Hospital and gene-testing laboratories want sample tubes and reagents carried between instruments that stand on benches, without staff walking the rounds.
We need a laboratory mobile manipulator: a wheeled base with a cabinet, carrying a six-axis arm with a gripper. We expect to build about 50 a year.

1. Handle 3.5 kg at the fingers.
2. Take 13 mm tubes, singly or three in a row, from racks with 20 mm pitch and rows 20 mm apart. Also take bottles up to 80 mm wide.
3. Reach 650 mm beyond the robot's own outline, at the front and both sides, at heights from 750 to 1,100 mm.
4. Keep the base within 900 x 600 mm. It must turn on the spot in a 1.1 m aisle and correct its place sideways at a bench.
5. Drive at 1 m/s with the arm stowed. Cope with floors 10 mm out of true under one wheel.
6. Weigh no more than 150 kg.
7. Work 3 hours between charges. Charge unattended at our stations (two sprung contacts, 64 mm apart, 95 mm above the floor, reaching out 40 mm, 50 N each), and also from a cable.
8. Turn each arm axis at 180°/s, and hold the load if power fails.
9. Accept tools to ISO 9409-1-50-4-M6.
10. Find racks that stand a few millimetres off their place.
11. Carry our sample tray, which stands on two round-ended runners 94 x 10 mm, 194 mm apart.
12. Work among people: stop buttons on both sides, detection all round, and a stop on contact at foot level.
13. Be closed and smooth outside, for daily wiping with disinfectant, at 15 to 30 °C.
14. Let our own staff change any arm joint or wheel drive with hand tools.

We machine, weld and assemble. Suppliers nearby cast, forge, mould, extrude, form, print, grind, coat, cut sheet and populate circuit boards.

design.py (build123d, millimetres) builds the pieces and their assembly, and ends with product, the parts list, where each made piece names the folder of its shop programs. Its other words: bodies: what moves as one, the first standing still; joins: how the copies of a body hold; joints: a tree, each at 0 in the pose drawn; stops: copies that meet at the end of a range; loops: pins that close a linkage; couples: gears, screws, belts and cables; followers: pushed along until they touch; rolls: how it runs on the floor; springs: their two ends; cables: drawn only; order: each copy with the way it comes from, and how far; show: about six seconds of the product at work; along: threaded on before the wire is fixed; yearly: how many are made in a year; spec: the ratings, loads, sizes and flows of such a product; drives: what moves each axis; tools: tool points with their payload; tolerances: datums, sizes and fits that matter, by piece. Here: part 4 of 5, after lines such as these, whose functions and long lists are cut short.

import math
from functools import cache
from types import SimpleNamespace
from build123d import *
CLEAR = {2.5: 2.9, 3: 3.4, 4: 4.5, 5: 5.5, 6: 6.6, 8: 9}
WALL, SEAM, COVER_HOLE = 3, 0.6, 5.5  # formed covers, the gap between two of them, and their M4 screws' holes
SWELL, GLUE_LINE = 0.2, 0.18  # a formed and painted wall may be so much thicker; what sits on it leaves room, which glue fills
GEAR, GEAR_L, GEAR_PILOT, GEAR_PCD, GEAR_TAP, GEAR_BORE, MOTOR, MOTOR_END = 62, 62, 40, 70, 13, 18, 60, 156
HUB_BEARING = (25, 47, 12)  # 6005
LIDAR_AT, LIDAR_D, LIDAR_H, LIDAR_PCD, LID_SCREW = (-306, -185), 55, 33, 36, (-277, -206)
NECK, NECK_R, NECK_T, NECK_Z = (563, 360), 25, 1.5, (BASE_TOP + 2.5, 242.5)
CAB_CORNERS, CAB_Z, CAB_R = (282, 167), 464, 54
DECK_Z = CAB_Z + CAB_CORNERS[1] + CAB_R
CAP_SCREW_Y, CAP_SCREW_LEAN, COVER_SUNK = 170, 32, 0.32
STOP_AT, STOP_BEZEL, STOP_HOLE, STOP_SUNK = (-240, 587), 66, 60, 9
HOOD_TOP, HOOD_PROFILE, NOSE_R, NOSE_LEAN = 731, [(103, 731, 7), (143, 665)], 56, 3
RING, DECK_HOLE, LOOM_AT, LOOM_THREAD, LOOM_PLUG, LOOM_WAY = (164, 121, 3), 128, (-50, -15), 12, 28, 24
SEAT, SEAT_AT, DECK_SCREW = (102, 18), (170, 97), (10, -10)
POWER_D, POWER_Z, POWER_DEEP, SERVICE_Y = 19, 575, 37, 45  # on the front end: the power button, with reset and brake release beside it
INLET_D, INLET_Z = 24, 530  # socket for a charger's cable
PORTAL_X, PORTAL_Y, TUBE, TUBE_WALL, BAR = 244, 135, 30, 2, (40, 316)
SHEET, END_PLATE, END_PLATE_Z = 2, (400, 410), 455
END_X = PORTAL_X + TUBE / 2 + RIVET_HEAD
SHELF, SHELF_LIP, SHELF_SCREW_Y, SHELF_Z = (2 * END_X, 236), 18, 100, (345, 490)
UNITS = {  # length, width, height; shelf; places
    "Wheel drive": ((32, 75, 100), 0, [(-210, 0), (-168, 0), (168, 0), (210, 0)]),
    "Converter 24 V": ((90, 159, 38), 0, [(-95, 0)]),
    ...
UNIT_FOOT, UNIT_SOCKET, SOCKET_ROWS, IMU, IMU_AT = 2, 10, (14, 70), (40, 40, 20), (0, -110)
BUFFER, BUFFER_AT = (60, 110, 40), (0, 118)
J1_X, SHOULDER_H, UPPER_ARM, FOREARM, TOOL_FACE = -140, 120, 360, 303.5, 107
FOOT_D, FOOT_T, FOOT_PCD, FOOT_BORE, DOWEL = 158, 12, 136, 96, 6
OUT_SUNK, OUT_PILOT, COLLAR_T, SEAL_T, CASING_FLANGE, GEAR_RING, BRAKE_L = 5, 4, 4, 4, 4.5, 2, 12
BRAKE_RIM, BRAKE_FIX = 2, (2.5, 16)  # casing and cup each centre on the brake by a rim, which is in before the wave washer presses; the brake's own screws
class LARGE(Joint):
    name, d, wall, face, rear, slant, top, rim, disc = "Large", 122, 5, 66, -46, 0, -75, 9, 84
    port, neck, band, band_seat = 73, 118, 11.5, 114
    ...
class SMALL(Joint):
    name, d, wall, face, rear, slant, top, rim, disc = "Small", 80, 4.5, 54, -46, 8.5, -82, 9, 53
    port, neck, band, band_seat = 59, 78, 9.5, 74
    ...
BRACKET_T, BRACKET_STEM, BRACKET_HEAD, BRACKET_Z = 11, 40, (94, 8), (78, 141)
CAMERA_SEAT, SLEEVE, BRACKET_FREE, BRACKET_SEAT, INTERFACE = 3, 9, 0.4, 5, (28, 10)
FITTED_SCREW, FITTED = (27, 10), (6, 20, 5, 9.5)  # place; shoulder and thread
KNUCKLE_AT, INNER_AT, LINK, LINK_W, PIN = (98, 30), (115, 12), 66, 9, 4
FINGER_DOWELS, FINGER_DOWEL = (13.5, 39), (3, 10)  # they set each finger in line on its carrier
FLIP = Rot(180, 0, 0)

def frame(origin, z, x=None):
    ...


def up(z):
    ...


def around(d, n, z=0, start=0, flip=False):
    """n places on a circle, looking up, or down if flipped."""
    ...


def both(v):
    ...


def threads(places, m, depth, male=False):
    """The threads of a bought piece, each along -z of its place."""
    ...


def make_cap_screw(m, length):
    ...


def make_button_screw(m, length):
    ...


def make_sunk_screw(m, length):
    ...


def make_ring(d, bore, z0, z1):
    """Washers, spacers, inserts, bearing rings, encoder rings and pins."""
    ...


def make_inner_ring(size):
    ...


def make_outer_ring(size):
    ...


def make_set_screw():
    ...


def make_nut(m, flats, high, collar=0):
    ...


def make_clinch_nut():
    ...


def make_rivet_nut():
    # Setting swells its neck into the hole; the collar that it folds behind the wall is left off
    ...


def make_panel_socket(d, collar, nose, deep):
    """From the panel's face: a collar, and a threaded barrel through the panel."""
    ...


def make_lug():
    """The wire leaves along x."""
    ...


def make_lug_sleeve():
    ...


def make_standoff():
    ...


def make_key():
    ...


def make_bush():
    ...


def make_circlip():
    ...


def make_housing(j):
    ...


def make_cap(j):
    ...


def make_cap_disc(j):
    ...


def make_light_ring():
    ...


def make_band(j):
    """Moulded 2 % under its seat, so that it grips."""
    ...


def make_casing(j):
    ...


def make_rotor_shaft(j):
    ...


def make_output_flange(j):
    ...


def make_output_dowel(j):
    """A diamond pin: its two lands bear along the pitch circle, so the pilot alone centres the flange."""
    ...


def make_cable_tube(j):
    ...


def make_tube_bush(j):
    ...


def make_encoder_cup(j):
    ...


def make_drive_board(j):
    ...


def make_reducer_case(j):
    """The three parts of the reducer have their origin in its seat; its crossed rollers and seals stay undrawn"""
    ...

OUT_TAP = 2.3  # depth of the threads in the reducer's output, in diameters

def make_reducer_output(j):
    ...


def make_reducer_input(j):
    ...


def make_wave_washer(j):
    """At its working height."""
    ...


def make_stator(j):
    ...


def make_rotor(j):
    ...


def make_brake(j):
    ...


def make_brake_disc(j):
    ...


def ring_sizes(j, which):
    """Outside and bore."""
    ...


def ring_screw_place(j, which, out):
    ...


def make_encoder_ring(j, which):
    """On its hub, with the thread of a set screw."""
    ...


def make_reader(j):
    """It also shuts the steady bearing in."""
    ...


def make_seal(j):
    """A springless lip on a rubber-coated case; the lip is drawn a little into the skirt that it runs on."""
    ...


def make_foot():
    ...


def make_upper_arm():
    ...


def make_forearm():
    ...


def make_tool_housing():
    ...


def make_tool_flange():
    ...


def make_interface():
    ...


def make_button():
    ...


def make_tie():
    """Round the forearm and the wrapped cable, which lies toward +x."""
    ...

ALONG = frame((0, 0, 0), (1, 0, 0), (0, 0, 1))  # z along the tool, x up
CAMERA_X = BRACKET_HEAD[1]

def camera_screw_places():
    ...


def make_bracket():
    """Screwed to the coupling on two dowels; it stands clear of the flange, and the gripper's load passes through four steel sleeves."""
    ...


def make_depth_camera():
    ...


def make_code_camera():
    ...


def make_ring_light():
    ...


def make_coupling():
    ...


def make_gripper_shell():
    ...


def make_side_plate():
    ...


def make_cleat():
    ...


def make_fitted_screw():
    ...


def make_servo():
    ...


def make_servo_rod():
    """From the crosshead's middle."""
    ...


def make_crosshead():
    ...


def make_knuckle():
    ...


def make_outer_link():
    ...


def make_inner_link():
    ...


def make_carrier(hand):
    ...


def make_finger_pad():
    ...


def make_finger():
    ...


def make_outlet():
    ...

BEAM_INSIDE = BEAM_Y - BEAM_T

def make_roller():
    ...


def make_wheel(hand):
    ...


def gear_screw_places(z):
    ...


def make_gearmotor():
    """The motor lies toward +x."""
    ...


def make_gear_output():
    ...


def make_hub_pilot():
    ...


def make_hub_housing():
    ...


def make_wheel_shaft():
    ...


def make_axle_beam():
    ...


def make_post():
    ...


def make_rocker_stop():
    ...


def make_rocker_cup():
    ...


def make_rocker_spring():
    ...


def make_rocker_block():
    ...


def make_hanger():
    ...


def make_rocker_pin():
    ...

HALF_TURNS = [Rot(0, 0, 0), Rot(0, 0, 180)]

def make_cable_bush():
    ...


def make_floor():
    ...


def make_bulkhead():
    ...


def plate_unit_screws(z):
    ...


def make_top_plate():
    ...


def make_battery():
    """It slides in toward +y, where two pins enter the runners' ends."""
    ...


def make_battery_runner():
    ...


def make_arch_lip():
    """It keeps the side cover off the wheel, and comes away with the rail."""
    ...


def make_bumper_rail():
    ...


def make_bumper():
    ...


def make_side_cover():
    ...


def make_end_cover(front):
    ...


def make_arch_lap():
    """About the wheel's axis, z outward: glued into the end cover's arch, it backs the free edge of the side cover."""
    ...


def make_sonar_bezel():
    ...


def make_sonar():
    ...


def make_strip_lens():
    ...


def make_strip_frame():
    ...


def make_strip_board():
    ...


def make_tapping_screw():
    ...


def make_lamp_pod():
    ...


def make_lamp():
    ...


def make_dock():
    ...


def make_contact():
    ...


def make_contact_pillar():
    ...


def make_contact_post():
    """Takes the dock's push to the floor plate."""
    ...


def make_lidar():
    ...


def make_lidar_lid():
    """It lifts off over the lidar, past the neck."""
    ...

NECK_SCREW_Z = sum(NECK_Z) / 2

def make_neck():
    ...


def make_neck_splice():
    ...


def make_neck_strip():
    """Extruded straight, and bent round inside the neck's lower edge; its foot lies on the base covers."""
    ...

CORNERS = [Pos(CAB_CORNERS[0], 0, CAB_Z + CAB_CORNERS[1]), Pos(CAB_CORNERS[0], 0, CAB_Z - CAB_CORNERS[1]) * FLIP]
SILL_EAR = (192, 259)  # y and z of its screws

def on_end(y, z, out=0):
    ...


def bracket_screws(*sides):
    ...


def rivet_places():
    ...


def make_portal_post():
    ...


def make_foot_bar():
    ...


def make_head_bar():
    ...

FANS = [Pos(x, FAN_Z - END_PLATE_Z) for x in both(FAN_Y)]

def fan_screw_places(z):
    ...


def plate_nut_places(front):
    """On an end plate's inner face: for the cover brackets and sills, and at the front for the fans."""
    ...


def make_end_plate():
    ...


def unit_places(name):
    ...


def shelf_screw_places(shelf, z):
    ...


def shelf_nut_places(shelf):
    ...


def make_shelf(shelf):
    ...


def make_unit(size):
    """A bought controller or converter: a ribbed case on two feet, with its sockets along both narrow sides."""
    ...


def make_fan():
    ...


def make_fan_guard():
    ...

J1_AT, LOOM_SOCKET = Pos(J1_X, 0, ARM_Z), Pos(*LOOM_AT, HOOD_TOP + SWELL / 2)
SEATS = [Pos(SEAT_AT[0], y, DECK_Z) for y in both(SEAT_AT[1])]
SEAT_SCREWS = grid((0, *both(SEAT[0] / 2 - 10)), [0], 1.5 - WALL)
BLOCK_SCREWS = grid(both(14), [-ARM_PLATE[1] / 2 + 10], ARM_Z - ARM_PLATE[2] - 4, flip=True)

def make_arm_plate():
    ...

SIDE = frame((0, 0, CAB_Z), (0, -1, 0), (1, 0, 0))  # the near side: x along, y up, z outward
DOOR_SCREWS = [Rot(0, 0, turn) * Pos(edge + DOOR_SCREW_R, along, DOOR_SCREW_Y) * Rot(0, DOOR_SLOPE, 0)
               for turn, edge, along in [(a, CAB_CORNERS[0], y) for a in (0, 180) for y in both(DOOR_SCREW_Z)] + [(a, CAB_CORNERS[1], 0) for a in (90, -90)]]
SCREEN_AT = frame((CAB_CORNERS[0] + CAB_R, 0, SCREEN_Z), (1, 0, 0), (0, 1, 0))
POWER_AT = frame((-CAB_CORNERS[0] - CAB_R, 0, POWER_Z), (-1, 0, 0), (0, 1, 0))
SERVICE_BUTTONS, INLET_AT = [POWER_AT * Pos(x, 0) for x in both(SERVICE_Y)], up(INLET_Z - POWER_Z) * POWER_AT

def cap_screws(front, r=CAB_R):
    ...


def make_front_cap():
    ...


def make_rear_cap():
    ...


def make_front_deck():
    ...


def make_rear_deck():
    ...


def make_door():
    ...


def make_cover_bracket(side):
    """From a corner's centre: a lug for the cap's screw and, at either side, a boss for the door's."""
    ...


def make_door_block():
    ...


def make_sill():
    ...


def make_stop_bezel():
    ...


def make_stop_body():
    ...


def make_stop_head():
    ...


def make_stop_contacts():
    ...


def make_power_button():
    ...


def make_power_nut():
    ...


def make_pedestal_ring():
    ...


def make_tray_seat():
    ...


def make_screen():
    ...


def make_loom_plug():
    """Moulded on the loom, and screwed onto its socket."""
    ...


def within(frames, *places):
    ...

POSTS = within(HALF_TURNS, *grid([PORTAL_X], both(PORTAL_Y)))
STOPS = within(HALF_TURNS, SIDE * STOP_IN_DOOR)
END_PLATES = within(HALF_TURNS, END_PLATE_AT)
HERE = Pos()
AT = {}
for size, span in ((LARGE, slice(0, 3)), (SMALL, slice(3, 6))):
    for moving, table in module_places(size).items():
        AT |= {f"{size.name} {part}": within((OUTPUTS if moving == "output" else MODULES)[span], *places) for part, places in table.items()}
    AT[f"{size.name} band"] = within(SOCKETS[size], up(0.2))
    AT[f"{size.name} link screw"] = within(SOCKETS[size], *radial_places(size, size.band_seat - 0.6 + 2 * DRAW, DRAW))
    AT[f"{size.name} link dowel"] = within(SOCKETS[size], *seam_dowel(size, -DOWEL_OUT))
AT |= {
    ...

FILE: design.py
    "Rivet nut": within(POSTS, *rivet_places()), "Rear plate nut": within(END_PLATES[:1], *plate_nut_places(False)), "Front plate nut": within(END_PLATES[1:], *plate_nut_places(True)),
    "Lower shelf nut": shelf_nut_places(0), "Upper shelf nut": shelf_nut_places(1),
    "Lower shelf": [up(SHELF_Z[0]) * FLIP], "Upper shelf": [up(SHELF_Z[1]) * FLIP], **{name: unit_places(name) for name in UNITS},
    "Unit screw": shelf_screw_places(0, UNIT_FOOT) + shelf_screw_places(1, UNIT_FOOT) + plate_unit_screws(UNIT_FOOT),
    "Fan": within(END_PLATES[1:], *[f * up(SHEET) for f in FANS]), "Fan guard": within(END_PLATES[1:], *[f * up(SHEET + 25) for f in FANS]),
    "Fan screw": within(END_PLATES[1:], *within(FANS, *fan_screw_places(SHEET + 26))),
    "Neck": within(HALF_TURNS, frame((NECK[0] / 2, 0, NECK_SCREW_Z), (-1, 0, 0), (0, -1, 0))), "Neck spacer": within(HALF_TURNS, *[on_end(y, NECK_SCREW_Z) for y in both(PORTAL_Y)]),
    "Neck splice": within(HALF_TURNS, frame((0, NECK[1] / 2 - NECK_T, NECK_SCREW_Z), (0, -1, 0), (1, 0, 0))), "Neck strip": [HERE],
    "Neck screw": within(HALF_TURNS, *[on_end(y, NECK_SCREW_Z, NECK[0] / 2 - END_X) for y in both(PORTAL_Y)]),
    "Left corner bracket": within(HALF_TURNS, *CORNERS), "Right corner bracket": within(HALF_TURNS, *CORNERS), "Middle bracket": CORNERS[:1], "Door block": HALF_TURNS, "Sill": HALF_TURNS,
    "Mounting screw": within(HALF_TURNS, *within(CORNERS, *bracket_screws(-1, 1)), *[on_end(y, SILL_EAR[1], SHEET + 4) for y in both(SILL_EAR[0])], *BLOCK_SCREWS)
    + within(CORNERS[:1], *bracket_screws(0)),
    "Cap insert": cap_screws(False, CAB_R - WALL - 0.2) + cap_screws(True, CAB_R - WALL - 0.2), "Cabinet screw": within(cap_screws(False) + cap_screws(True) + [Pos(*DECK_SCREW, DECK_Z)], up(-COVER_SUNK)),
    "Door insert": within(HALF_TURNS, *[SIDE * p * up(-WALL) for p in DOOR_SCREWS]), "Door screw": within(HALF_TURNS, *[SIDE * p * up(-COVER_SUNK) for p in DOOR_SCREWS]),
    "Front cap": [HERE], "Rear cap": [HERE], "Front deck": [HERE], "Rear deck": [HERE], "Door": within(HALF_TURNS, SIDE),
    "Pedestal ring": [Pos(J1_X, 0, HOOD_TOP) * t for t in HALF_TURNS], "Tray seat": SEATS, "Seat screw": within(SEATS, *SEAT_SCREWS),
    "Power button": [POWER_AT * up(SWELL)], "Power button head": [POWER_AT * up(SWELL)], "Power button nut": [POWER_AT * up(2 - WALL)],
    **{name: within(SERVICE_BUTTONS, up(z)) for name, z in (("Service button", SWELL), ("Service button head", SWELL), ("Service button nut", 2 - WALL))},
    "Charge socket": [INLET_AT * up(SWELL)], "Charge socket nut": [INLET_AT * up(-WALL) * FLIP], "Loom socket": [LOOM_SOCKET], "Loom plug": [LOOM_SOCKET], "Loom socket nut": [Pos(*LOOM_AT, HOOD_TOP - WALL) * FLIP],
    "Touch panel": [SCREEN_AT], "Stop bezel": STOPS,
    **{name: within(STOPS, up(-STOP_SUNK)) for name in ("Stop button", "Stop button head", "Stop button contacts")}, "Stop button nut": within(STOPS, up(-STOP_SUNK - 8)),
}


def lay(name, piece):
    return [at * piece for at in AT[name]]


if __name__ == "__main__":
    assembly = Compound(children=[
        *lay("Floor plate", make_floor()),  # Floor plate
        *lay("Bulkhead", make_bulkhead()),  # Bulkhead
        *lay("Top plate", make_top_plate()),  # Top plate
        *lay("Cable bush", make_cable_bush()),  # Cable bush
        *lay("Top screw", make_sunk_screw(6, 16)),  # Top screw
        *lay("Bulkhead screw", make_sunk_screw(6, 12)),  # Bulkhead screw
        *lay("Battery", make_battery()),  # Battery
        *lay("Battery screw", make_cap_screw(6, 12)),  # Battery screw
        *lay("Battery runner", make_battery_runner()),  # Battery runner
        *lay("Axle beam", make_axle_beam()),  # Axle beam
        *lay("Axle post", make_post()),  # Axle post
        *lay("Rocker stop", make_rocker_stop()),  # Rocker stop
        *lay("Rocker cup", make_rocker_cup()),  # Rocker cup
        *lay("Rocker spring", make_rocker_spring()),  # Rocker spring
        *lay("Stop screw", make_sunk_screw(6, 25)),  # Stop screw
        *lay("Beam screw", make_cap_screw(6, 20)),  # Beam screw
        *lay("Rocker block", make_rocker_block()),  # Rocker block
        *lay("Hanger", make_hanger()),  # Hanger
        *lay("Rocker pin", make_rocker_pin()),  # Rocker pin
        *lay("Rocker bush", make_bush()),  # Rocker bush
        *lay("Circlip", make_circlip()),  # Circlip
        *lay("Wheel motor", make_gearmotor()),  # Wheel motor
        *lay("Wheel gear output", make_gear_output()),  # Wheel gear output
        *lay("Hub housing", make_hub_housing()),  # Hub housing
        *lay("Hub pilot", make_hub_pilot()),  # Hub pilot
        *lay("Wheel shaft", make_wheel_shaft()),  # Wheel shaft
        *lay("Hub bearing inner", make_inner_ring(HUB_BEARING)),  # Hub bearing inner
        *lay("Hub bearing outer", make_outer_ring(HUB_BEARING)),  # Hub bearing outer
        *lay("Key", make_key()),  # Key
        *lay("Hub screw", make_cap_screw(5, 25)),  # Hub screw
        *lay("Left-hand wheel", make_wheel(1)),  # Left-hand wheel
        *lay("Right-hand wheel", make_wheel(-1)),  # Right-hand wheel
        *lay("Roller", make_roller()),  # Roller
        *lay("Wheel washer", make_ring(24, 8.4, 0, 2)),  # Wheel washer
        *lay("Wheel screw", make_cap_screw(8, 16)),  # Wheel screw
        *lay("Bumper rail", make_bumper_rail()),  # Bumper rail
        *lay("Rail screw", make_sunk_screw(3, 16)),  # Rail screw
        *lay("Bumper", make_bumper()),  # Bumper
        *lay("Arch lip", make_arch_lip()),  # Arch lip
        *lay("Lip screw", make_sunk_screw(3, 12)),  # Lip screw
        *lay("Arch lap", make_arch_lap()),  # Arch lap
        *lay("Side cover", make_side_cover()),  # Side cover
        *lay("Front base cover", make_end_cover(True)),  # Front base cover
        *lay("Rear base cover", make_end_cover(False)),  # Rear base cover
        *lay("Cover screw", make_button_screw(4, 10)),  # Cover screw
        *lay("Sonar bezel", make_sonar_bezel()),  # Sonar bezel
        *lay("Sonar", make_sonar()),  # Sonar
        *lay("Strip lens", make_strip_lens()),  # Strip lens
        *lay("Strip frame", make_strip_frame()),  # Strip frame
        *lay("Strip board", make_strip_board()),  # Strip board
        *lay("Strip screw", make_tapping_screw()),  # Strip screw
        *lay("Lamp pod", make_lamp_pod()),  # Lamp pod
        *lay("Lamp", make_lamp()),  # Lamp
        *lay("Charge block", make_dock()),  # Charge block
        *lay("Charge contact", make_contact()),  # Charge contact
        *lay("Contact screw", make_sunk_screw(4, 12)),  # Contact screw
        *lay("Contact pillar", make_contact_pillar()),  # Contact pillar
        *lay("Contact post", make_contact_post()),  # Contact post
        *lay("Post washer", make_ring(12, 6.4, 0, 1.6)),  # Post washer
        *lay("Post screw", make_cap_screw(6, 20)),  # Post screw
        *lay("Contact lug", make_lug()),  # Contact lug
        *lay("Lug sleeve", make_lug_sleeve()),  # Lug sleeve
        *lay("Lug washer", make_ring(9, 4.3, 0, 1)),  # Lug washer
        *lay("Lug screw", make_cap_screw(4, 10)),  # Lug screw
        *lay("Lidar", make_lidar()),  # Lidar
        *lay("Lidar screw", make_cap_screw(4, 12)),  # Lidar screw
        *lay("Lidar lid", make_lidar_lid()),  # Lidar lid
        *lay("Lid screw", make_sunk_screw(3, 10)),  # Lid screw
        *lay("Inertial unit", make_unit(IMU)),  # Inertial unit
        *lay("Buffer 24 V", make_unit(BUFFER)),  # Buffer 24 V
        *lay("Portal post", make_portal_post()),  # Portal post
        *lay("Foot bar", make_foot_bar()),  # Foot bar
        *lay("Head bar", make_head_bar()),  # Head bar
        *lay("Portal screw", make_cap_screw(6, 12)),  # Portal screw
        *lay("Rivet nut", make_rivet_nut()),  # Rivet nut
        *lay("Arm plate", make_arm_plate()),  # Arm plate
        *lay("Arm plate screw", make_sunk_screw(6, 20)),  # Arm plate screw
        *lay("End plate", make_end_plate()),  # End plate
        *lay("End plate screw", make_button_screw(4, 16)),  # End plate screw
        *lay("Rear plate nut", make_clinch_nut()),  # Rear plate nut
        *lay("Front plate nut", make_clinch_nut()),  # Front plate nut
        *lay("Lower shelf", make_shelf(0)),  # Lower shelf
        *lay("Upper shelf", make_shelf(1)),  # Upper shelf
        *lay("Lower shelf nut", make_clinch_nut()),  # Lower shelf nut
        *lay("Upper shelf nut", make_clinch_nut()),  # Upper shelf nut
        *lay("Shelf screw", make_button_screw(4, 8)),  # Shelf screw
        *lay("Wheel drive", make_unit(UNITS["Wheel drive"][0])),  # Wheel drive
        *lay("Converter 24 V", make_unit(UNITS["Converter 24 V"][0])),  # Converter 24 V
        *lay("Converter 12 V", make_unit(UNITS["Converter 12 V"][0])),  # Converter 12 V
        *lay("Contactor", make_unit(UNITS["Contactor"][0])),  # Contactor
        *lay("Fuse block", make_unit(UNITS["Fuse block"][0])),  # Fuse block
        *lay("Arm controller", make_unit(UNITS["Arm controller"][0])),  # Arm controller
        *lay("Computer", make_unit(UNITS["Computer"][0])),  # Computer
        *lay("Safety controller", make_unit(UNITS["Safety controller"][0])),  # Safety controller
        *lay("Wireless switch", make_unit(UNITS["Wireless switch"][0])),  # Wireless switch
        *lay("Gripper breaker", make_unit(UNITS["Gripper breaker"][0])),  # Gripper breaker
        *lay("Unit screw", make_button_screw(4, 8)),  # Unit screw
        *lay("Fan", make_fan()),  # Fan
        *lay("Fan guard", make_fan_guard()),  # Fan guard
        *lay("Fan screw", make_cap_screw(4, 30)),  # Fan screw
        *lay("Neck", make_neck()),  # Neck
        *lay("Neck splice", make_neck_splice()),  # Neck splice
        *lay("Neck strip", make_neck_strip()),  # Neck strip
        *lay("Neck spacer", make_ring(8, 4.3, 0, 20)),  # Neck spacer
        *lay("Neck screw", make_button_screw(4, 35)),  # Neck screw
        *lay("Left corner bracket", make_cover_bracket(1)),  # Left corner bracket
        *lay("Right corner bracket", make_cover_bracket(-1)),  # Right corner bracket
        *lay("Middle bracket", make_cover_bracket(0)),  # Middle bracket
        *lay("Door block", make_door_block()),  # Door block
        *lay("Sill", make_sill()),  # Sill
        *lay("Mounting screw", make_cap_screw(4, 10)),  # Mounting screw
        *lay("Cap insert", make_ring(5, 4, -6, 0)),  # Cap insert
        *lay("Door insert", make_ring(5, 4, -6, 0)),  # Door insert
        *lay("Cabinet screw", make_sunk_screw(4, 10)),  # Cabinet screw
        *lay("Door screw", make_sunk_screw(4, 10)),  # Door screw
        *lay("Front cap", make_front_cap()),  # Front cap
        *lay("Rear cap", make_rear_cap()),  # Rear cap
        *lay("Front deck", make_front_deck()),  # Front deck
        *lay("Rear deck", make_rear_deck()),  # Rear deck
        *lay("Door", make_door()),  # Door
        *lay("Pedestal ring", make_pedestal_ring()),  # Pedestal ring
        *lay("Tray seat", make_tray_seat()),  # Tray seat
        *lay("Seat screw", make_button_screw(3, 8)),  # Seat screw
        *lay("Touch panel", make_screen()),  # Touch panel
        *lay("Power button", make_power_button()),  # Power button
        *lay("Power button head", make_ring(14.5, 0, -0.5, 2.3)),  # Power button head
        *lay("Power button nut", make_power_nut()),  # Power button nut
        *lay("Service button", make_power_button()),  # Service button
        *lay("Service button head", make_ring(14.5, 0, -0.5, 2.3)),  # Service button head
        *lay("Service button nut", make_power_nut()),  # Service button nut
        *lay("Charge socket", make_panel_socket(INLET_D, INLET_D + 7, 2, 24)),  # Charge socket
        *lay("Charge socket nut", make_nut(INLET_D, 30, 4)),  # Charge socket nut
        *lay("Loom socket", make_panel_socket(LOOM_THREAD, 14.2, 8, 20)),  # Loom socket
        *lay("Loom socket nut", make_nut(LOOM_THREAD, 17, 3)),  # Loom socket nut
        *lay("Loom plug", make_loom_plug()),  # Loom plug
        *lay("Stop bezel", make_stop_bezel()),  # Stop bezel
        *lay("Stop button", make_stop_body()),  # Stop button
        *lay("Stop button head", make_stop_head()),  # Stop button head
        *lay("Stop button contacts", make_stop_contacts()),  # Stop button contacts
        *lay("Stop button nut", make_ring(29, 22, 0, 6)),  # Stop button nut
        *lay("Foot", make_foot()),  # Foot
        *lay("Foot screw", make_cap_screw(8, 25)),  # Foot screw
        *lay("Foot dowel", make_ring(DOWEL, 0, 0, 20)),  # Foot dowel
        *lay("Upper arm", make_upper_arm()),  # Upper arm
        *lay("Forearm", make_forearm()),  # Forearm
        *lay("Large housing", make_housing(LARGE)),  # Large housing
        *lay("Large cap", make_cap(LARGE)),  # Large cap
        *lay("Large cap disc", make_cap_disc(LARGE)),  # Large cap disc
        *lay("Large cap screw", make_cap_screw(3, 30)),  # Large cap screw
        *lay("Large band", make_band(LARGE)),  # Large band
        *lay("Large link screw", make_sunk_screw(LARGE.radial_m, LARGE.radial_l)),  # Large link screw
        *lay("Large link dowel", make_ring(LARGE.dowel[0], 0, 0, LARGE.dowel[1])),  # Large link dowel
        *lay("Large casing", make_casing(LARGE)),  # Large casing
        *lay("Large rotor shaft", make_rotor_shaft(LARGE)),  # Large rotor shaft
        *lay("Large output flange", make_output_flange(LARGE)),  # Large output flange
        *lay("Large cable tube", make_cable_tube(LARGE)),  # Large cable tube
        *lay("Large tube bush", make_tube_bush(LARGE)),  # Large tube bush
        *lay("Large encoder cup", make_encoder_cup(LARGE)),  # Large encoder cup
        *lay("Large drive board", make_drive_board(LARGE)),  # Large drive board
        *lay("Large reducer case", make_reducer_case(LARGE)),  # Large reducer case
        *lay("Large reducer output", make_reducer_output(LARGE)),  # Large reducer output
        *lay("Large reducer input", make_reducer_input(LARGE)),  # Large reducer input
        *lay("Large stator", make_stator(LARGE)),  # Large stator
        *lay("Large rotor", make_rotor(LARGE)),  # Large rotor
        *lay("Large brake", make_brake(LARGE)),  # Large brake
        *lay("Large brake disc", make_brake_disc(LARGE)),  # Large brake disc
        *lay("Large motor ring", make_encoder_ring(LARGE, "motor")),  # Large motor ring
        *lay("Large motor ring screw", make_set_screw()),  # Large motor ring screw
        *lay("Large output ring", make_encoder_ring(LARGE, "output")),  # Large output ring
        *lay("Large output ring screw", make_set_screw()),  # Large output ring screw
        *lay("Large encoder reader", make_reader(LARGE)),  # Large encoder reader
        *lay("Large bearing inner", make_inner_ring(LARGE.bearing)),  # Large bearing inner
        *lay("Large bearing outer", make_outer_ring(LARGE.bearing)),  # Large bearing outer
        *lay("Large wave washer", make_wave_washer(LARGE)),  # Large wave washer
        *lay("Large steady inner", make_inner_ring(LARGE.steady)),  # Large steady inner
        *lay("Large steady outer", make_outer_ring(LARGE.steady)),  # Large steady outer
        *lay("Large seal", make_seal(LARGE)),  # Large seal
        *lay("Large reducer screw", make_cap_screw(5, 35)),  # Large reducer screw
        *lay("Large output screw", make_cap_screw(5, 20)),  # Large output screw
        *lay("Large output dowel", make_output_dowel(LARGE)),  # Large output dowel
        *lay("Large shaft screw", make_cap_screw(3, 8)),  # Large shaft screw
        *lay("Large brake screw", make_cap_screw(*BRAKE_FIX)),  # Large brake screw
        *lay("Large cup screw", make_cap_screw(3, 30)),  # Large cup screw
        *lay("Large board screw", make_button_screw(3, 5)),  # Large board screw
        *lay("Large standoff", make_standoff()),  # Large standoff
        *lay("Small housing", make_housing(SMALL)),  # Small housing
        *lay("Small cap", make_cap(SMALL)),  # Small cap
        *lay("Small cap disc", make_cap_disc(SMALL)),  # Small cap disc
        *lay("Small cap screw", make_cap_screw(3, 45)),  # Small cap screw
        *lay("Small band", make_band(SMALL)),  # Small band
        *lay("Small link screw", make_sunk_screw(SMALL.radial_m, SMALL.radial_l)),  # Small link screw
        *lay("Small link dowel", make_ring(SMALL.dowel[0], 0, 0, SMALL.dowel[1])),  # Small link dowel
        *lay("Small casing", make_casing(SMALL)),  # Small casing
        *lay("Small rotor shaft", make_rotor_shaft(SMALL)),  # Small rotor shaft
        *lay("Small output flange", make_output_flange(SMALL)),  # Small output flange
        *lay("Small cable tube", make_cable_tube(SMALL)),  # Small cable tube
        *lay("Small tube bush", make_tube_bush(SMALL)),  # Small tube bush
        *lay("Small encoder cup", make_encoder_cup(SMALL)),  # Small encoder cup
        *lay("Small drive board", make_drive_board(SMALL)),  # Small drive board
        *lay("Small reducer case", make_reducer_case(SMALL)),  # Small reducer case
        *lay("Small reducer output", make_reducer_output(SMALL)),  # Small reducer output
        *lay("Small reducer input", make_reducer_input(SMALL)),  # Small reducer input
        *lay("Small stator", make_stator(SMALL)),  # Small stator
        *lay("Small rotor", make_rotor(SMALL)),  # Small rotor
        *lay("Small brake", make_brake(SMALL)),  # Small brake
        *lay("Small brake disc", make_brake_disc(SMALL)),  # Small brake disc
        *lay("Small motor ring", make_encoder_ring(SMALL, "motor")),  # Small motor ring
        *lay("Small motor ring screw", make_set_screw()),  # Small motor ring screw
        *lay("Small output ring", make_encoder_ring(SMALL, "output")),  # Small output ring
        *lay("Small output ring screw", make_set_screw()),  # Small output ring screw
        *lay("Small encoder reader", make_reader(SMALL)),  # Small encoder reader
        *lay("Small bearing inner", make_inner_ring(SMALL.bearing)),  # Small bearing inner
        *lay("Small bearing outer", make_outer_ring(SMALL.bearing)),  # Small bearing outer
        *lay("Small wave washer", make_wave_washer(SMALL)),  # Small wave washer
        *lay("Small steady inner", make_inner_ring(SMALL.steady)),  # Small steady inner
        *lay("Small steady outer", make_outer_ring(SMALL.steady)),  # Small steady outer
        *lay("Small seal", make_seal(SMALL)),  # Small seal
        *lay("Small reducer screw", make_cap_screw(3, 25)),  # Small reducer screw
        *lay("Small output screw", make_cap_screw(4, 16)),  # Small output screw
        *lay("Small output dowel", make_output_dowel(SMALL)),  # Small output dowel
        *lay("Small shaft screw", make_cap_screw(3, 8)),  # Small shaft screw
        *lay("Small brake screw", make_cap_screw(*BRAKE_FIX)),  # Small brake screw
        *lay("Small cup screw", make_cap_screw(3, 30)),  # Small cup screw
        *lay("Small board screw", make_button_screw(3, 5)),  # Small board screw
        *lay("Small standoff", make_standoff()),  # Small standoff
        *lay("Light ring", make_light_ring()),  # Light ring
        *lay("Cable tie", make_tie()),  # Cable tie
        *lay("Tool housing", make_tool_housing()),  # Tool housing
        *lay("Tool flange", make_tool_flange()),  # Tool flange
        *lay("Flange screw", make_cap_screw(4, 10)),  # Flange screw
        *lay("Wrist button", make_button()),  # Wrist button
        *lay("Tool socket", make_button()),  # Tool socket
        *lay("Tool interface", make_interface()),  # Tool interface
        *lay("Camera bracket", make_bracket()),  # Camera bracket
        *lay("Bracket sleeve", make_ring(SLEEVE, CLEAR[6], 0, BRACKET_T)),  # Bracket sleeve
        *lay("Depth camera", make_depth_camera()),  # Depth camera
        *lay("Code camera", make_code_camera()),  # Code camera
        *lay("Ring light", make_ring_light()),  # Ring light
        *lay("Camera screw", make_button_screw(3, 8)),  # Camera screw
        *lay("Coupling", make_coupling()),  # Coupling
        *lay("Coupling screw", make_sunk_screw(6, 30)),  # Coupling screw
        *lay("Tool dowel", make_ring(DOWEL, 0, 0, 24)),  # Tool dowel
        *lay("Bracket dowel", make_ring(DOWEL, 0, 0, 16)),  # Bracket dowel
        *lay("Bracket screw", make_cap_screw(4, 14)),  # Bracket screw
        *lay("Gripper shell", make_gripper_shell()),  # Gripper shell
        *lay("Shell screw", make_cap_screw(4, 30)),  # Shell screw
        *lay("Fitted screw", make_fitted_screw()),  # Fitted screw
        *lay("Side plate", make_side_plate()),  # Side plate
        *lay("Cleat", make_cleat()),  # Cleat
        *lay("Cleat screw", make_button_screw(3, 8)),  # Cleat screw
        *lay("Gripper outlet", make_outlet()),  # Gripper outlet
        *lay("Gripper plug", make_button()),  # Gripper plug
        *lay("Gripper servo", make_servo()),  # Gripper servo
        *lay("Gripper servo rod", make_servo_rod()),  # Gripper servo rod
        *lay("Crosshead", make_crosshead()),  # Crosshead
        *lay("Crosshead pin", make_ring(PIN, 0, 0, 22)),  # Crosshead pin
        *lay("Knuckle", make_knuckle()),  # Knuckle
        *lay("Outer link", make_outer_link()),  # Outer link
        *lay("Inner link", make_inner_link()),  # Inner link
        *lay("Link pin", make_ring(3, 0, 0, 14)),  # Link pin
        *lay("Knuckle pin", make_ring(PIN, 0, 0, 32)),  # Knuckle pin
        *lay("Nose pin", make_ring(PIN, 0, 0, 55)),  # Nose pin
        *lay("Carrier pin", make_ring(PIN, 0, 0, 32)),  # Carrier pin
        *lay("Outer pin", make_ring(PIN, 0, 0, 16)),  # Outer pin
        *lay("Left carrier", make_carrier(1)),  # Left carrier
        *lay("Right carrier", make_carrier(-1)),  # Right carrier
        *lay("Finger", make_finger()),  # Finger
        *lay("Finger pad", make_finger_pad()),  # Finger pad
        *lay("Finger screw", make_button_screw(3, 16)),  # Finger screw
        *lay("Finger dowel", make_ring(FINGER_DOWEL[0], 0, 0, FINGER_DOWEL[1])),  # Finger dowel
    ])


# ================================================================ pieces
AL, HARD_AL, CAST_AL, STEEL, TURNING = "aluminium 6061-T6", "aluminium 7075-T6", "aluminium A356", "mild steel S235", "free-cutting steel 11SMnPb30"
WHITE, GLOSS, SILVER, GREY, BLACK, BARE, DARK = "#e9e8de paint", "#f3f2ee paint", "#9b9b9d paint", "grey paint", "black anodised", "aluminium", "blackened steel"


def made(folder, material, finish):
    return {"folder": folder, "material": material, "finish": finish}


def bought(what, finish=None, **more):
    return {"bought": what, **({"finish": finish} if finish else {}), **more}


def output_threads(j):
    return threads(around(j.out_pcd, j.out_n, j.gear_l), j.out_m, OUT_TAP * j.out_m)


def input_threads(j):
    return threads(around(j.input_pcd, 6, -CASING_FLANGE, flip=True), 3, 5)

def ring_threads(j, which):
    d, bore = ring_sizes(j, which)
    return threads([ring_screw_place(j, which, (d - bore) / 2)], 3, (d - bore) / 2)


# All screws of joints, axles and gripper go in with medium threadlocker.
PIECES = {
    "Floor plate": made("floor_plate", STEEL, WHITE),
    "Bulkhead": made("bulkhead", STEEL, WHITE),
    "Top plate": made("top_plate", STEEL, GREY),
    "Cable bush": bought("snap-in cable bush 8 x 12, panel 6", "black rubber", grams=1, material="rubber EPDM"),
    "Top screw": bought("ISO10642 M6x16"),
    "Bulkhead screw": bought("ISO10642 M6x12"),
    "Battery": bought("lithium iron phosphate battery 48 V 30 Ah, 60 A, with fuse, protection board, thermistor, remote switch input, handle, and two fused charge inputs that are dead until their charger answers", "#2d4f8f paint", grams=15000, material="steel"),
    "Battery screw": bought("ISO4762 M6x12"),
    "Battery runner": made("battery_runner", STEEL, WHITE),
    "Axle beam": made("axle_beam", "structural steel S355", GREY),
    "Axle post": made("axle_post", TURNING, "zinc steel"),
    "Rocker stop": made("rocker_stop", TURNING, "zinc steel"),
    "Rocker cup": made("rocker_cup", "phosphor bronze", "bronze"),
    "Rocker spring": made("rocker_spring", "spring steel", "zinc steel"),
    "Stop screw": bought("ISO10642 M6x25"),
    "Beam screw": bought("ISO4762 M6x20"),
    "Rocker block": made("rocker_block", AL, BARE),
    "Hanger": made("hanger", AL, BARE),
    "Rocker pin": made("rocker_pin", "stainless steel 303", "stainless steel"),
    "Rocker bush": bought("flanged plain bush 16 x 18 x 17, flange 24, plastic", "grey plastic", grams=2, material="acetal (POM)"),
    "Circlip": bought("shaft circlip DIN 471 16 x 1, groove 15.2 x 1.1", "blackened steel", grams=1, material="spring steel", flexible=True),
    "Wheel motor": bought("servo gearmotor 48 V 200 W with encoder and holding brake, right-angle planetary gearbox 20 to 1, hollow output, 11 N m", BLACK, grams=2500, material="aluminium", threads=threads(gear_screw_places(BEAM_INSIDE), 5, GEAR_TAP)),
    "Wheel gear output": bought("servo gearmotor 48 V 200 W with encoder and holding brake, right-angle planetary gearbox 20 to 1, hollow output, 11 N m", "bright steel", grams=250, material="steel"),
    "Hub housing": made("hub_housing", AL, BARE),
    "Hub pilot": made("hub_pilot", AL, BARE),
    "Wheel shaft": made("wheel_shaft", "steel C45", "blackened steel"),
    "Hub bearing inner": bought("BEARING 6005"),
    "Hub bearing outer": bought("BEARING 6005"),
    "Key": bought("parallel key DIN6885 A 6 x 6 x 28, steel C45", "steel", grams=8, material="steel C45"),
    "Hub screw": bought("ISO4762 M5x25"),
    "Left-hand wheel": bought("Mecanum wheel 152 x 60, steel side plates, twelve polyurethane rollers on ball bearings, bore 20 with keyway, 90 kg", "zinc steel", grams=1300, material="steel"),
    "Right-hand wheel": bought("Mecanum wheel 152 x 60, steel side plates, twelve polyurethane rollers on ball bearings, bore 20 with keyway, 90 kg", "zinc steel", grams=1300, material="steel"),
    "Roller": bought("Mecanum wheel 152 x 60, steel side plates, twelve polyurethane rollers on ball bearings, bore 20 with keyway, 90 kg", "dark grey rubber", grams=32, material="polyurethane"),
    "Wheel washer": bought("large washer ISO 7093 M8, 24 x 2", "zinc steel", grams=6, material="steel"),
    "Wheel screw": bought("ISO4762 M8x16"),
    "Bumper rail": made("bumper_rail", "aluminium 6063-T6", "light grey paint"),
    "Rail screw": bought("ISO10642 M3x16"),
    "Bumper": bought("rubber safety switch edge 16 x 28, clip-in foot, 24 V, two channels", "black rubber", grams=450, material="rubber EPDM"),
    "Arch lip": made("arch_lip", AL, BARE),
    "Lip screw": bought("ISO10642 M3x12"),
    "Arch lap": made("arch_lap", "PA12", "white plastic"),
    "Side cover": made("side_cover", "ABS", WHITE),
    "Front base cover": made("front_base_cover", "ABS", WHITE),
    "Rear base cover": made("rear_base_cover", "ABS", WHITE),
    "Cover screw": bought("ISO7380 M4x10"),
    "Sonar bezel": made("sonar_bezel", "PA12", WHITE),
    "Sonar": bought("ultrasonic range sensor 40 kHz, 12 V 20 mA, RS485", "white plastic", grams=8, material="ABS"),
    "Strip lens": made("strip_lens", "acrylic", "#1030ff plastic"),
    "Strip frame": made("strip_frame", "PA12", "white plastic"),
    "Strip board": made("strip_board", "FR4", "green"),
    "Strip screw": bought("TAPPING 2.9x9.5"),
    "Lamp pod": made("lamp_pod", "PA12", WHITE),
    "Lamp": bought("LED marker lamp 76 x 18, blue, 12 V 1 W, self-adhesive", "#5570ff plastic", grams=8, material="PC"),
    "Charge block": made("charge_block", "PA12", WHITE),
    "Charge contact": made("charge_contact", "copper", "nickel"),
    "Contact screw": bought("ISO10642 M4x12"),
    "Contact pillar": made("contact_pillar", "copper", "nickel"),
    "Contact post": made("contact_post", "PA12", "white plastic"),
    "Post washer": bought("ISO7089 M6"),
    "Post screw": bought("ISO4762 M6x20"),
    "Contact lug": bought("crimp ring terminal M4, yellow, 4-6 mm2", "tin", grams=1.48, material="copper, tinned"),
    "Lug sleeve": bought("crimp ring terminal M4, yellow, 4-6 mm2", "yellow plastic", grams=0.19, material="pvc"),
    "Lug washer": bought("conical spring washer DIN 6796 M4, 9 x 4.3 x 1, pressed flat", "zinc steel", grams=0.4, material="spring steel"),
    "Lug screw": bought("ISO4762 M4x10"),
    "Lidar": bought("360 degree laser scanner, 24 V 3 W, Ethernet, two field outputs", "black plastic", grams=150, material="PC", threads=threads(around(LIDAR_PCD, 2, flip=True), 4, 7)),
    "Lidar screw": bought("ISO4762 M4x12"),
    "Lidar lid": made("lidar_lid", "PA12", WHITE),
    "Lid screw": bought("ISO10642 M3x10", DARK),
    "Inertial unit": bought("inertial measuring unit, 12 V 0.5 W, CAN", "#b5482c paint", grams=60, material="aluminium"),
    "Buffer 24 V": bought("buffer module 24 V 2 Ah, 6 A, with its own protection and charger; it switches itself off 60 s after its input fails, and runs again while its start input is closed", GREY, grams=550, material="aluminium"),
    "Portal post": made("portal_post", STEEL, GREY),
    "Foot bar": made("foot_bar", STEEL, GREY),
    "Head bar": made("head_bar", STEEL, GREY),
    "Portal screw": bought("ISO4762 M6x12"),
    "Rivet nut": bought("blind rivet nut M4, flat head, sheet 0.5-3, steel", "zinc steel", grams=1.4, material="zinc steel", threads=threads([up(-5.5)], 4, 4.5)),
    "Arm plate": made("arm_plate", AL, BARE),
    "Arm plate screw": bought("ISO10642 M6x20"),
    "End plate": made("end_plate", "galvanised steel DX51D", "zinc steel"),
    "End plate screw": bought("ISO7380 M4x16"),
    "Rear plate nut": bought("CLINCH M4"),
    "Front plate nut": bought("CLINCH M4"),
    "Lower shelf": made("lower_shelf", "galvanised steel DX51D", "zinc steel"),
    "Upper shelf": made("upper_shelf", "galvanised steel DX51D", "zinc steel"),
    "Lower shelf nut": bought("CLINCH M4"),
    "Upper shelf nut": bought("CLINCH M4"),
    "Shelf screw": bought("ISO7380 M4x8"),
    "Wheel drive": bought("servo drive 48 V 10 A, 25 A peak, CAN, with 24 V logic input, brake output, release input and safe torque off", BLACK, grams=350, material="aluminium"),
    "Converter 24 V": bought("DC converter 48 V to 24 V, 150 W", BARE, grams=550, material="aluminium"),
    "Converter 12 V": bought("DC converter 48 V to 12 V, 150 W", BARE, grams=550, material="aluminium"),
    "Contactor": bought("twin DC contactor 48 V 100 A, coils 24 V, with mirror contacts, precharge, one 25 A and four 15 A fused outlets", "black plastic", grams=600, material="aluminium"),
    "Fuse block": bought("fuse block 58 V, six ways, 60 A, with main switch", "black plastic", grams=250, material="aluminium"),
    "Arm controller": bought("arm controller 48 V 15 A, 30 A peak, CAN, with braking shunt, 24 V logic input, and a brake release input that puts that 24 V on the bus", GREY, grams=1100, material="aluminium"),
    "Computer": bought("fanless navigation and vision computer, 12 V 60 W, with CAN, RS485, USB and switched 12 V outputs, each limited to 1 A", BLACK, grams=1700, material="aluminium"),
    "Safety controller": bought("two-channel safety controller 24 V 5 W", "yellow plastic", grams=400, material="aluminium"),
    "Wireless switch": bought("Ethernet switch with Wi-Fi client, 12 V 6 W", "#2d4f8f paint", grams=300, material="aluminium"),
    "Gripper breaker": bought("electronic circuit breaker 24 V, set to 3 A, trips in 10 ms", "grey plastic", grams=70, material="PA6"),
    "Unit screw": bought("ISO7380 M4x8"),
    "Fan": bought("axial fan 80 x 80 x 25, 24 V 2 W, 64 m3/h", "black plastic", grams=80, material="PBT"),
    "Fan guard": bought("finger guard for an 80 mm fan, pressed steel", "black paint", grams=28, material="steel"),
    "Fan screw": bought("ISO4762 M4x30"),
    "Neck": made("neck", "aluminium 5052-H32", WHITE),
    "Neck splice": made("neck_splice", "aluminium 5052-H32", BARE),
    "Neck strip": made("neck_strip", "silicone", "#77777a rubber"),
    "Neck spacer": bought("aluminium round spacer M4 x 20, plain, outside 8", BARE, grams=2, material="aluminium"),
    "Neck screw": bought("ISO7380 M4x35"),
    "Left corner bracket": made("left_corner_bracket", "PA12", "white plastic"),
    "Right corner bracket": made("right_corner_bracket", "PA12", "white plastic"),
    "Middle bracket": made("middle_bracket", "PA12", "white plastic"),
    "Door block": made("door_block", "PA12", "white plastic"),
    "Sill": made("sill", "PA12", WHITE),
    "Mounting screw": bought("ISO4762 M4x10"),
    "Cap insert": bought("INSERT M4x6"),
    "Door insert": bought("INSERT M4x6"),
    "Cabinet screw": bought("ISO10642 M4x10", DARK),
    "Door screw": bought("ISO10642 M4x10", DARK),
    "Front cap": made("front_cap", "ABS", WHITE),
    "Rear cap": made("rear_cap", "ABS", WHITE),
    "Front deck": made("front_deck", "ABS", WHITE),
    "Rear deck": made("rear_deck", "ABS", WHITE),
    "Door": made("door", "ABS", WHITE),
    "Pedestal ring": made("pedestal_ring", "PA12", WHITE),
    "Tray seat": made("tray_seat", "PA12", "light grey paint"),
    "Seat screw": bought("ISO7380 M3x8"),
    "Touch panel": bought("touch panel 10.1 inch, picture 217 x 136, cut-out 234 x 154, 12 V 6 W, with adhesive gasket", "#dcdcd6 plastic", grams=650, material="PC"),
    "Power button": bought("panel push button 19 mm, latching, flush, 5 A", "stainless steel", grams=21.6, material="stainless steel 304", threads=[{"male": True, "d": POWER_D, "pitch": 1, "from": [0, 0, 0], "to": [0, 0, -16]}]),
    "Power button head": bought("panel push button 19 mm, latching, flush, 5 A", "stainless steel", grams=3.6, material="stainless steel 304"),
    "Power button nut": bought("panel push button 19 mm, latching, flush, 5 A", "nickel", grams=4.2, material="nickel brass", threads=[{"male": False, "d": POWER_D, "pitch": 1, "from": [0, 0, -2], "to": [0, 0, -5]}]),
    "Service button": bought("panel push button 19 mm, momentary, flush, 2 NO, 5 A", "stainless steel", grams=21.6, material="stainless steel 304", threads=[{"male": True, "d": POWER_D, "pitch": 1, "from": [0, 0, 0], "to": [0, 0, -16]}]),
    "Service button head": bought("panel push button 19 mm, momentary, flush, 2 NO, 5 A", "stainless steel", grams=3.6, material="stainless steel 304"),
    "Service button nut": bought("panel push button 19 mm, momentary, flush, 2 NO, 5 A", "nickel", grams=4.2, material="nickel brass", threads=[{"male": False, "d": POWER_D, "pitch": 1, "from": [0, 0, -2], "to": [0, 0, -5]}]),
    "Charge socket": bought("panel charging socket 58 V 20 A, two poles and pilot, M24", "black plastic", grams=22, material="PA6", threads=threads([up(0)], INLET_D, 24, male=True)),
    "Charge socket nut": bought("panel charging socket 58 V 20 A, two poles and pilot, M24", "black plastic", grams=2, material="PA6", threads=threads([up(4)], INLET_D, 4)),
    "Loom socket": bought("M12 panel feed-through, 17 poles, shielded, 30 V 1.5 A a pole, 4.5 A on three in parallel", "nickel", grams=18, material="brass", threads=threads([up(0)], LOOM_THREAD, 20, male=True) + threads([up(8)], LOOM_THREAD, 6, male=True)),
    "Loom socket nut": bought("M12 panel feed-through, 17 poles, shielded, 30 V 1.5 A a pole, 4.5 A on three in parallel", "nickel", grams=3, material="brass", threads=threads([up(3)], LOOM_THREAD, 3)),
    "Loom plug": bought("moulded M12 plug, 17 poles, with bend relief, on the tool loom", "black plastic", grams=8, material="PA6", threads=threads([up(8)], LOOM_THREAD, 5.7)),
    "Stop bezel": made("stop_bezel", "PA12", WHITE),
    "Stop button": bought("emergency stop button 22 mm, 40 mm head, 38 mm collar, twist release, 2 NC", "white plastic", grams=14, material="PA6", threads=[{"male": True, "d": 22, "pitch": 1.5, "from": [0, 0, -13], "to": [0, 0, -0.5]}]),
    "Stop button head": bought("emergency stop button 22 mm, 40 mm head, 38 mm collar, twist release, 2 NC", "#b3201c plastic", grams=14, material="PA6"),
    "Stop button contacts": bought("emergency stop button 22 mm, 40 mm head, 38 mm collar, twist release, 2 NC", "grey plastic", grams=28, material="PA6"),
    "Stop button nut": bought("emergency stop button 22 mm, 40 mm head, 38 mm collar, twist release, 2 NC", "grey plastic", grams=4, material="PA6", threads=[{"male": False, "d": 22, "pitch": 1.5, "from": [0, 0, 0], "to": [0, 0, 6]}]),
    "Foot": made("foot", AL, GLOSS),
    "Foot screw": bought("ISO4762 M8x25"),
    "Foot dowel": bought("ISO2338 6x20"),
    "Upper arm": made("upper_arm", AL, GLOSS),
    "Forearm": made("forearm", CAST_AL, GLOSS),
    "Large housing": made("large_housing", CAST_AL, GLOSS),
    "Large cap": made("large_cap", "PA12", SILVER),
    "Large cap disc": made("large_cap_disc", "acrylic", "white plastic"),
    "Large cap screw": bought("ISO4762 M3x30", DARK),
    "Large band": made("large_band", "silicone", "#77777a rubber"),
    "Large link screw": bought("ISO10642 M4x16"),
    "Large link dowel": bought("ISO2338 4x12"),
    "Large casing": made("large_casing", AL, BARE),
    "Large rotor shaft": made("large_rotor_shaft", "alloy steel 42CrMo4", "bright steel"),
    "Large output flange": made("large_output_flange", AL, BARE),
    "Large cable tube": made("large_cable_tube", AL, BARE),
    "Large tube bush": made("large_tube_bush", "acetal (POM)", "white plastic"),
    "Large encoder cup": made("large_encoder_cup", AL, BARE),
    "Large drive board": made("large_drive_board", "FR4", "green"),
    "Large reducer case": bought("strain wave reducer, slim hollow unit 32, 100 to 1, 137 N m, 333 N m peak, bore 26, with crossed roller output", "grey steel", grams=1850, material="alloy steel"),
    "Large reducer output": bought("strain wave reducer, slim hollow unit 32, 100 to 1, 137 N m, 333 N m peak, bore 26, with crossed roller output", "bright steel", grams=420, material="bearing steel", threads=output_threads(LARGE)),
    "Large reducer input": bought("strain wave reducer, slim hollow unit 32, 100 to 1, 137 N m, 333 N m peak, bore 26, with crossed roller output", "bright steel", grams=130, material="alloy steel", threads=input_threads(LARGE)),
    "Large stator": bought("frameless torque motor 85 x 23, bore 51, 48 V, 2.4 N m, 7 N m peak, 3000 rpm", "copper", grams=480, material="laminated silicon steel"),
    "Large rotor": bought("frameless torque motor 85 x 23, bore 51, 48 V, 2.4 N m, 7 N m peak, 3000 rpm", "nickel", grams=170, material="steel ring with neodymium magnets"),
    "Large brake": bought("hollow spring-applied brake 2 N m, 24 V 8 W, bore 45, 88 x 12, pilots 85", "blackened steel", grams=290, material="steel"),
    "Large brake disc": bought("hollow spring-applied brake 2 N m, 24 V 8 W, bore 45, 88 x 12, pilots 85", "brown plastic", grams=25, material="steel"),
    "Large motor ring": bought("dual absolute magnetic ring encoder 60 and 38, rings on set-screw hubs, 19 bit, 3.3 V", DARK, grams=22, material="steel", threads=ring_threads(LARGE, "motor")),
    "Large motor ring screw": bought("ISO4026 M3x4"),
    "Large output ring": bought("dual absolute magnetic ring encoder 60 and 38, rings on set-screw hubs, 19 bit, 3.3 V", DARK, grams=14, material="steel", threads=ring_threads(LARGE, "output")),
    "Large output ring screw": bought("ISO4026 M3x4"),
    "Large encoder reader": bought("dual absolute magnetic ring encoder 60 and 38, rings on set-screw hubs, 19 bit, 3.3 V", "green", grams=10, material="FR4"),
    "Large bearing inner": bought("thin section bearing 45 x 58 x 7, radial, 6.2 kN", "ground steel", grams=17, material="bearing steel"),
    "Large bearing outer": bought("thin section bearing 45 x 58 x 7, radial, 6.2 kN", "ground steel", grams=22, material="bearing steel"),
    "Large wave washer": bought("wave spring washer for bearing 6809, 57.6 x 51 x 0.5, free height 3, 90 N at 2", "bright steel", grams=2.5, material="spring steel", flexible=True),
    "Large steady inner": bought("thin section bearing 20 x 27 x 4, radial, 1 kN", "ground steel", grams=2.5, material="bearing steel"),
    "Large steady outer": bought("thin section bearing 20 x 27 x 4, radial, 1 kN", "ground steel", grams=3.5, material="bearing steel"),
    "Large seal": bought("springless low-friction rotary lip seal 100 x 115 x 4, NBR", "black rubber", grams=14, material="rubber NBR"),
    "Large reducer screw": bought("ISO4762 M5x35"),
    "Large output screw": bought("ISO4762 M5x20"),
    "Large output dowel": bought("diamond dowel pin 4 m6 x 12, hardened and ground", "steel", grams=1, material="steel"),
    "Large shaft screw": bought("ISO4762 M3x8"),
    "Large brake screw": bought("ISO4762 M2.5x16"),
    "Large cup screw": bought("ISO4762 M3x30"),
    "Large board screw": bought("ISO7380 M3x5"),
    "Large standoff": bought("male-female hexagon standoff M3 x 5 + 4, 5 across flats, brass", "brass", grams=1, material="brass", threads=threads([up(0)], 3, 4, True) + threads([up(5)], 3, 4)),
    "Small housing": made("small_housing", CAST_AL, GLOSS),
    "Small cap": made("small_cap", "PA12", SILVER),
    "Small cap disc": made("small_cap_disc", "acrylic", "white plastic"),
    "Small cap screw": bought("ISO4762 M3x45", DARK),
    "Small band": made("small_band", "silicone", "#77777a rubber"),
    "Small link screw": bought("ISO10642 M3x12"),
    "Small link dowel": bought("ISO2338 3x10"),
    "Small casing": made("small_casing", AL, BARE),
    "Small rotor shaft": made("small_rotor_shaft", "alloy steel 42CrMo4", "bright steel"),
    "Small output flange": made("small_output_flange", AL, BARE),
    "Small cable tube": made("small_cable_tube", AL, BARE),
    "Small tube bush": made("small_tube_bush", "acetal (POM)", "white plastic"),
    "Small encoder cup": made("small_encoder_cup", AL, BARE),
    "Small drive board": made("small_drive_board", "FR4", "green"),
    "Small reducer case": bought("strain wave reducer, slim hollow unit 20, 100 to 1, 40 N m, 82 N m peak, bore 15.5, with crossed roller output", "grey steel", grams=570, material="alloy steel"),
    "Small reducer output": bought("strain wave reducer, slim hollow unit 20, 100 to 1, 40 N m, 82 N m peak, bore 15.5, with crossed roller output", "bright steel", grams=140, material="bearing steel", threads=output_threads(SMALL)),
    "Small reducer input": bought("strain wave reducer, slim hollow unit 20, 100 to 1, 40 N m, 82 N m peak, bore 15.5, with crossed roller output", "bright steel", grams=50, material="alloy steel", threads=input_threads(SMALL)),
    "Small stator": bought("frameless torque motor 52 x 14, bore 32, 48 V, 0.45 N m, 1.3 N m peak, 3800 rpm", "copper", grams=112, material="laminated silicon steel"),
    "Small rotor": bought("frameless torque motor 52 x 14, bore 32, 48 V, 0.45 N m, 1.3 N m peak, 3800 rpm", "nickel", grams=46, material="steel ring with neodymium magnets"),
    "Small brake": bought("hollow spring-applied brake 0.4 N m, 24 V 4 W, bore 30, 55 x 12, pilots 53.5", "blackened steel", grams=115, material="steel"),
    "Small brake disc": bought("hollow spring-applied brake 0.4 N m, 24 V 4 W, bore 30, 55 x 12, pilots 53.5", "brown plastic", grams=9, material="steel"),
    "Small motor ring": bought("dual absolute magnetic ring encoder 38 and 23, rings on set-screw hubs, 18 bit, 3.3 V", DARK, grams=9, material="steel", threads=ring_threads(SMALL, "motor")),
    "Small motor ring screw": bought("ISO4026 M3x4"),
    "Small output ring": bought("dual absolute magnetic ring encoder 38 and 23, rings on set-screw hubs, 18 bit, 3.3 V", DARK, grams=6, material="steel", threads=ring_threads(SMALL, "output")),
    "Small output ring screw": bought("ISO4026 M3x4"),
    "Small encoder reader": bought("dual absolute magnetic ring encoder 38 and 23, rings on set-screw hubs, 18 bit, 3.3 V", "green", grams=4, material="FR4"),
    "Small bearing inner": bought("thin section bearing 30 x 42 x 7, radial, 2.9 kN", "ground steel", grams=11, material="bearing steel"),
    "Small bearing outer": bought("thin section bearing 30 x 42 x 7, radial, 2.9 kN", "ground steel", grams=14, material="bearing steel"),
    "Small wave washer": bought("wave spring washer for bearing 6806, 41.6 x 35 x 0.5, free height 3, 75 N at 2", "bright steel", grams=1.6, material="spring steel", flexible=True),
    "Small steady inner": bought("BEARING 6801"),
    "Small steady outer": bought("BEARING 6801"),
    "Small seal": bought("springless low-friction rotary lip seal 62 x 74 x 4, NBR", "black rubber", grams=7, material="rubber NBR"),
    "Small reducer screw": bought("ISO4762 M3x25"),
    "Small output screw": bought("ISO4762 M4x16"),
    "Small output dowel": bought("diamond dowel pin 3 m6 x 10, hardened and ground", "steel", grams=0.5, material="steel"),
    "Small shaft screw": bought("ISO4762 M3x8"),
    "Small brake screw": bought("ISO4762 M2.5x16"),
    "Small cup screw": bought("ISO4762 M3x30"),
    "Small board screw": bought("ISO7380 M3x5"),
    "Small standoff": bought("male-female hexagon standoff M3 x 5 + 4, 5 across flats, brass", "brass", grams=1, material="brass", threads=threads([up(0)], 3, 4, True) + threads([up(5)], 3, 4)),
    "Light ring": bought("LED ring 60 x 54, green, 12 V 0.5 W, self-adhesive, on a flat lead", "#6fdc6f plastic", grams=2, material="PC"),
    "Cable tie": bought("cable tie 3.6 x 300, nylon", "white plastic", grams=1, material="PA6", flexible=True),
    "Tool housing": made("tool_housing", AL, GLOSS),
    "Tool flange": made("tool_flange", AL, BARE),
    "Flange screw": bought("ISO4762 M4x10"),
    "Wrist button": bought("push button M8, 24 V 0.1 A", "black plastic", grams=2, material="PA6", threads=threads([up(0)], 8, 11, male=True)),
    "Tool socket": bought("M8 panel socket, 8 poles, 24 V 1 A", "nickel", grams=4, material="brass", threads=threads([up(0)], 8, 11, male=True)),
    "Tool interface": bought("potted CAN input and output module, 18 to 60 V in, 24 V 1 A out", "black plastic", grams=12, material="PBT"),
    "Camera bracket": made("camera_bracket", "PA12", "#e6e0bf paint"),
    "Bracket sleeve": bought("compression limiter for M6, steel sleeve 9 x 6.6 x 11", "zinc steel", grams=2.5, material="steel"),
    "Depth camera": bought("stereo depth camera 90 x 25 x 25, USB 5 V 2 W", BARE, grams=72, material="aluminium", threads=threads(within(camera_screw_places()[:2], up(CAMERA_SEAT - CAMERA_X)), 3, 4.5)),
    "Code camera": bought("code camera 29 x 29 with white ring light, 12 V 3 W", BLACK, grams=45, material="aluminium", threads=threads(within(camera_screw_places()[2:], up(CAMERA_SEAT - CAMERA_X)), 3, 4.5)),
    "Ring light": bought("code camera 29 x 29 with white ring light, 12 V 3 W", "#ffffff plastic", grams=12, material="PC"),
    "Camera screw": bought("ISO7380 M3x8"),
    "Coupling": made("coupling", AL, BARE),
    "Coupling screw": bought("ISO10642 M6x30"),
    "Tool dowel": bought("ISO2338 6x24"),
    "Bracket dowel": bought("ISO2338 6x16"),
    "Bracket screw": bought("ISO4762 M4x14"),
    "Gripper shell": made("gripper_shell", AL, BLACK),
    "Shell screw": bought("ISO4762 M4x30", DARK),
    "Fitted screw": bought("shoulder screw ISO 7379 6 x 20, M5", DARK, grams=8, material="steel", threads=threads([up(-FITTED[1])], *FITTED[2:], male=True)),
    "Side plate": made("side_plate", "aluminium 5052-H32", BARE),
    "Cleat": made("cleat", "aluminium 5052-H32", BARE),
    "Cleat screw": bought("ISO7380 M3x8", DARK),
    "Gripper outlet": bought("angled swivel cable gland M8", "black plastic", grams=6, material="PA6", threads=threads([up(0)], 8, 8, male=True)),
    "Gripper plug": bought("blanking plug M8", "black plastic", grams=1, material="PA6", threads=threads([up(0)], 8, 11, male=True)),
    "Gripper servo": bought("linear servo actuator 24 V 60 W, brushless, self-locking lead screw, 800 N, 1000 N peak, 18 mm/s, stroke 14, with driver, RS485 and a release input that opens it", GREY, grams=180, material="aluminium"),
    "Gripper servo rod": bought("linear servo actuator 24 V 60 W, brushless, self-locking lead screw, 800 N, 1000 N peak, 18 mm/s, stroke 14, with driver, RS485 and a release input that opens it", "bright steel", grams=12, material="steel", threads=threads([ALONG * up(2)], 4, 7, True)),
    "Crosshead": made("crosshead", HARD_AL, BARE),
    "Crosshead pin": bought("ISO2338 4x22"),
    "Knuckle": made("knuckle", HARD_AL, BARE),
    "Outer link": made("outer_link", HARD_AL, BLACK),
    "Inner link": made("inner_link", HARD_AL, BLACK),
    "Link pin": bought("ISO2338 3x14"),
    "Knuckle pin": bought("ISO2338 4x32"),
    "Nose pin": bought("ISO2338 4x55"),
    "Carrier pin": bought("ISO2338 4x32"),
    "Outer pin": bought("ISO2338 4x16"),
    "Left carrier": made("left_carrier", HARD_AL, BARE),
    "Right carrier": made("right_carrier", HARD_AL, BARE),
    "Finger": made("finger", "alloy steel 42CrMo4", DARK),
    "Finger pad": made("finger_pad", "rubber NBR", "black rubber"),
    "Finger screw": bought("ISO7380 M3x16", DARK),
    "Finger dowel": bought("ISO2338 3x10"),
}


# ================================================================ bodies and joins
def copies(*names):
    return [f"{name}-{k + 1}" for name in names for k in range(len(AT[name]))]


def share(k, of, *names):
    """Of each piece's copies, the k-th of so many equal shares."""
    return [c for name in names for c in copies(name)[k * len(AT[name]) // of:(k + 1) * len(AT[name]) // of]]
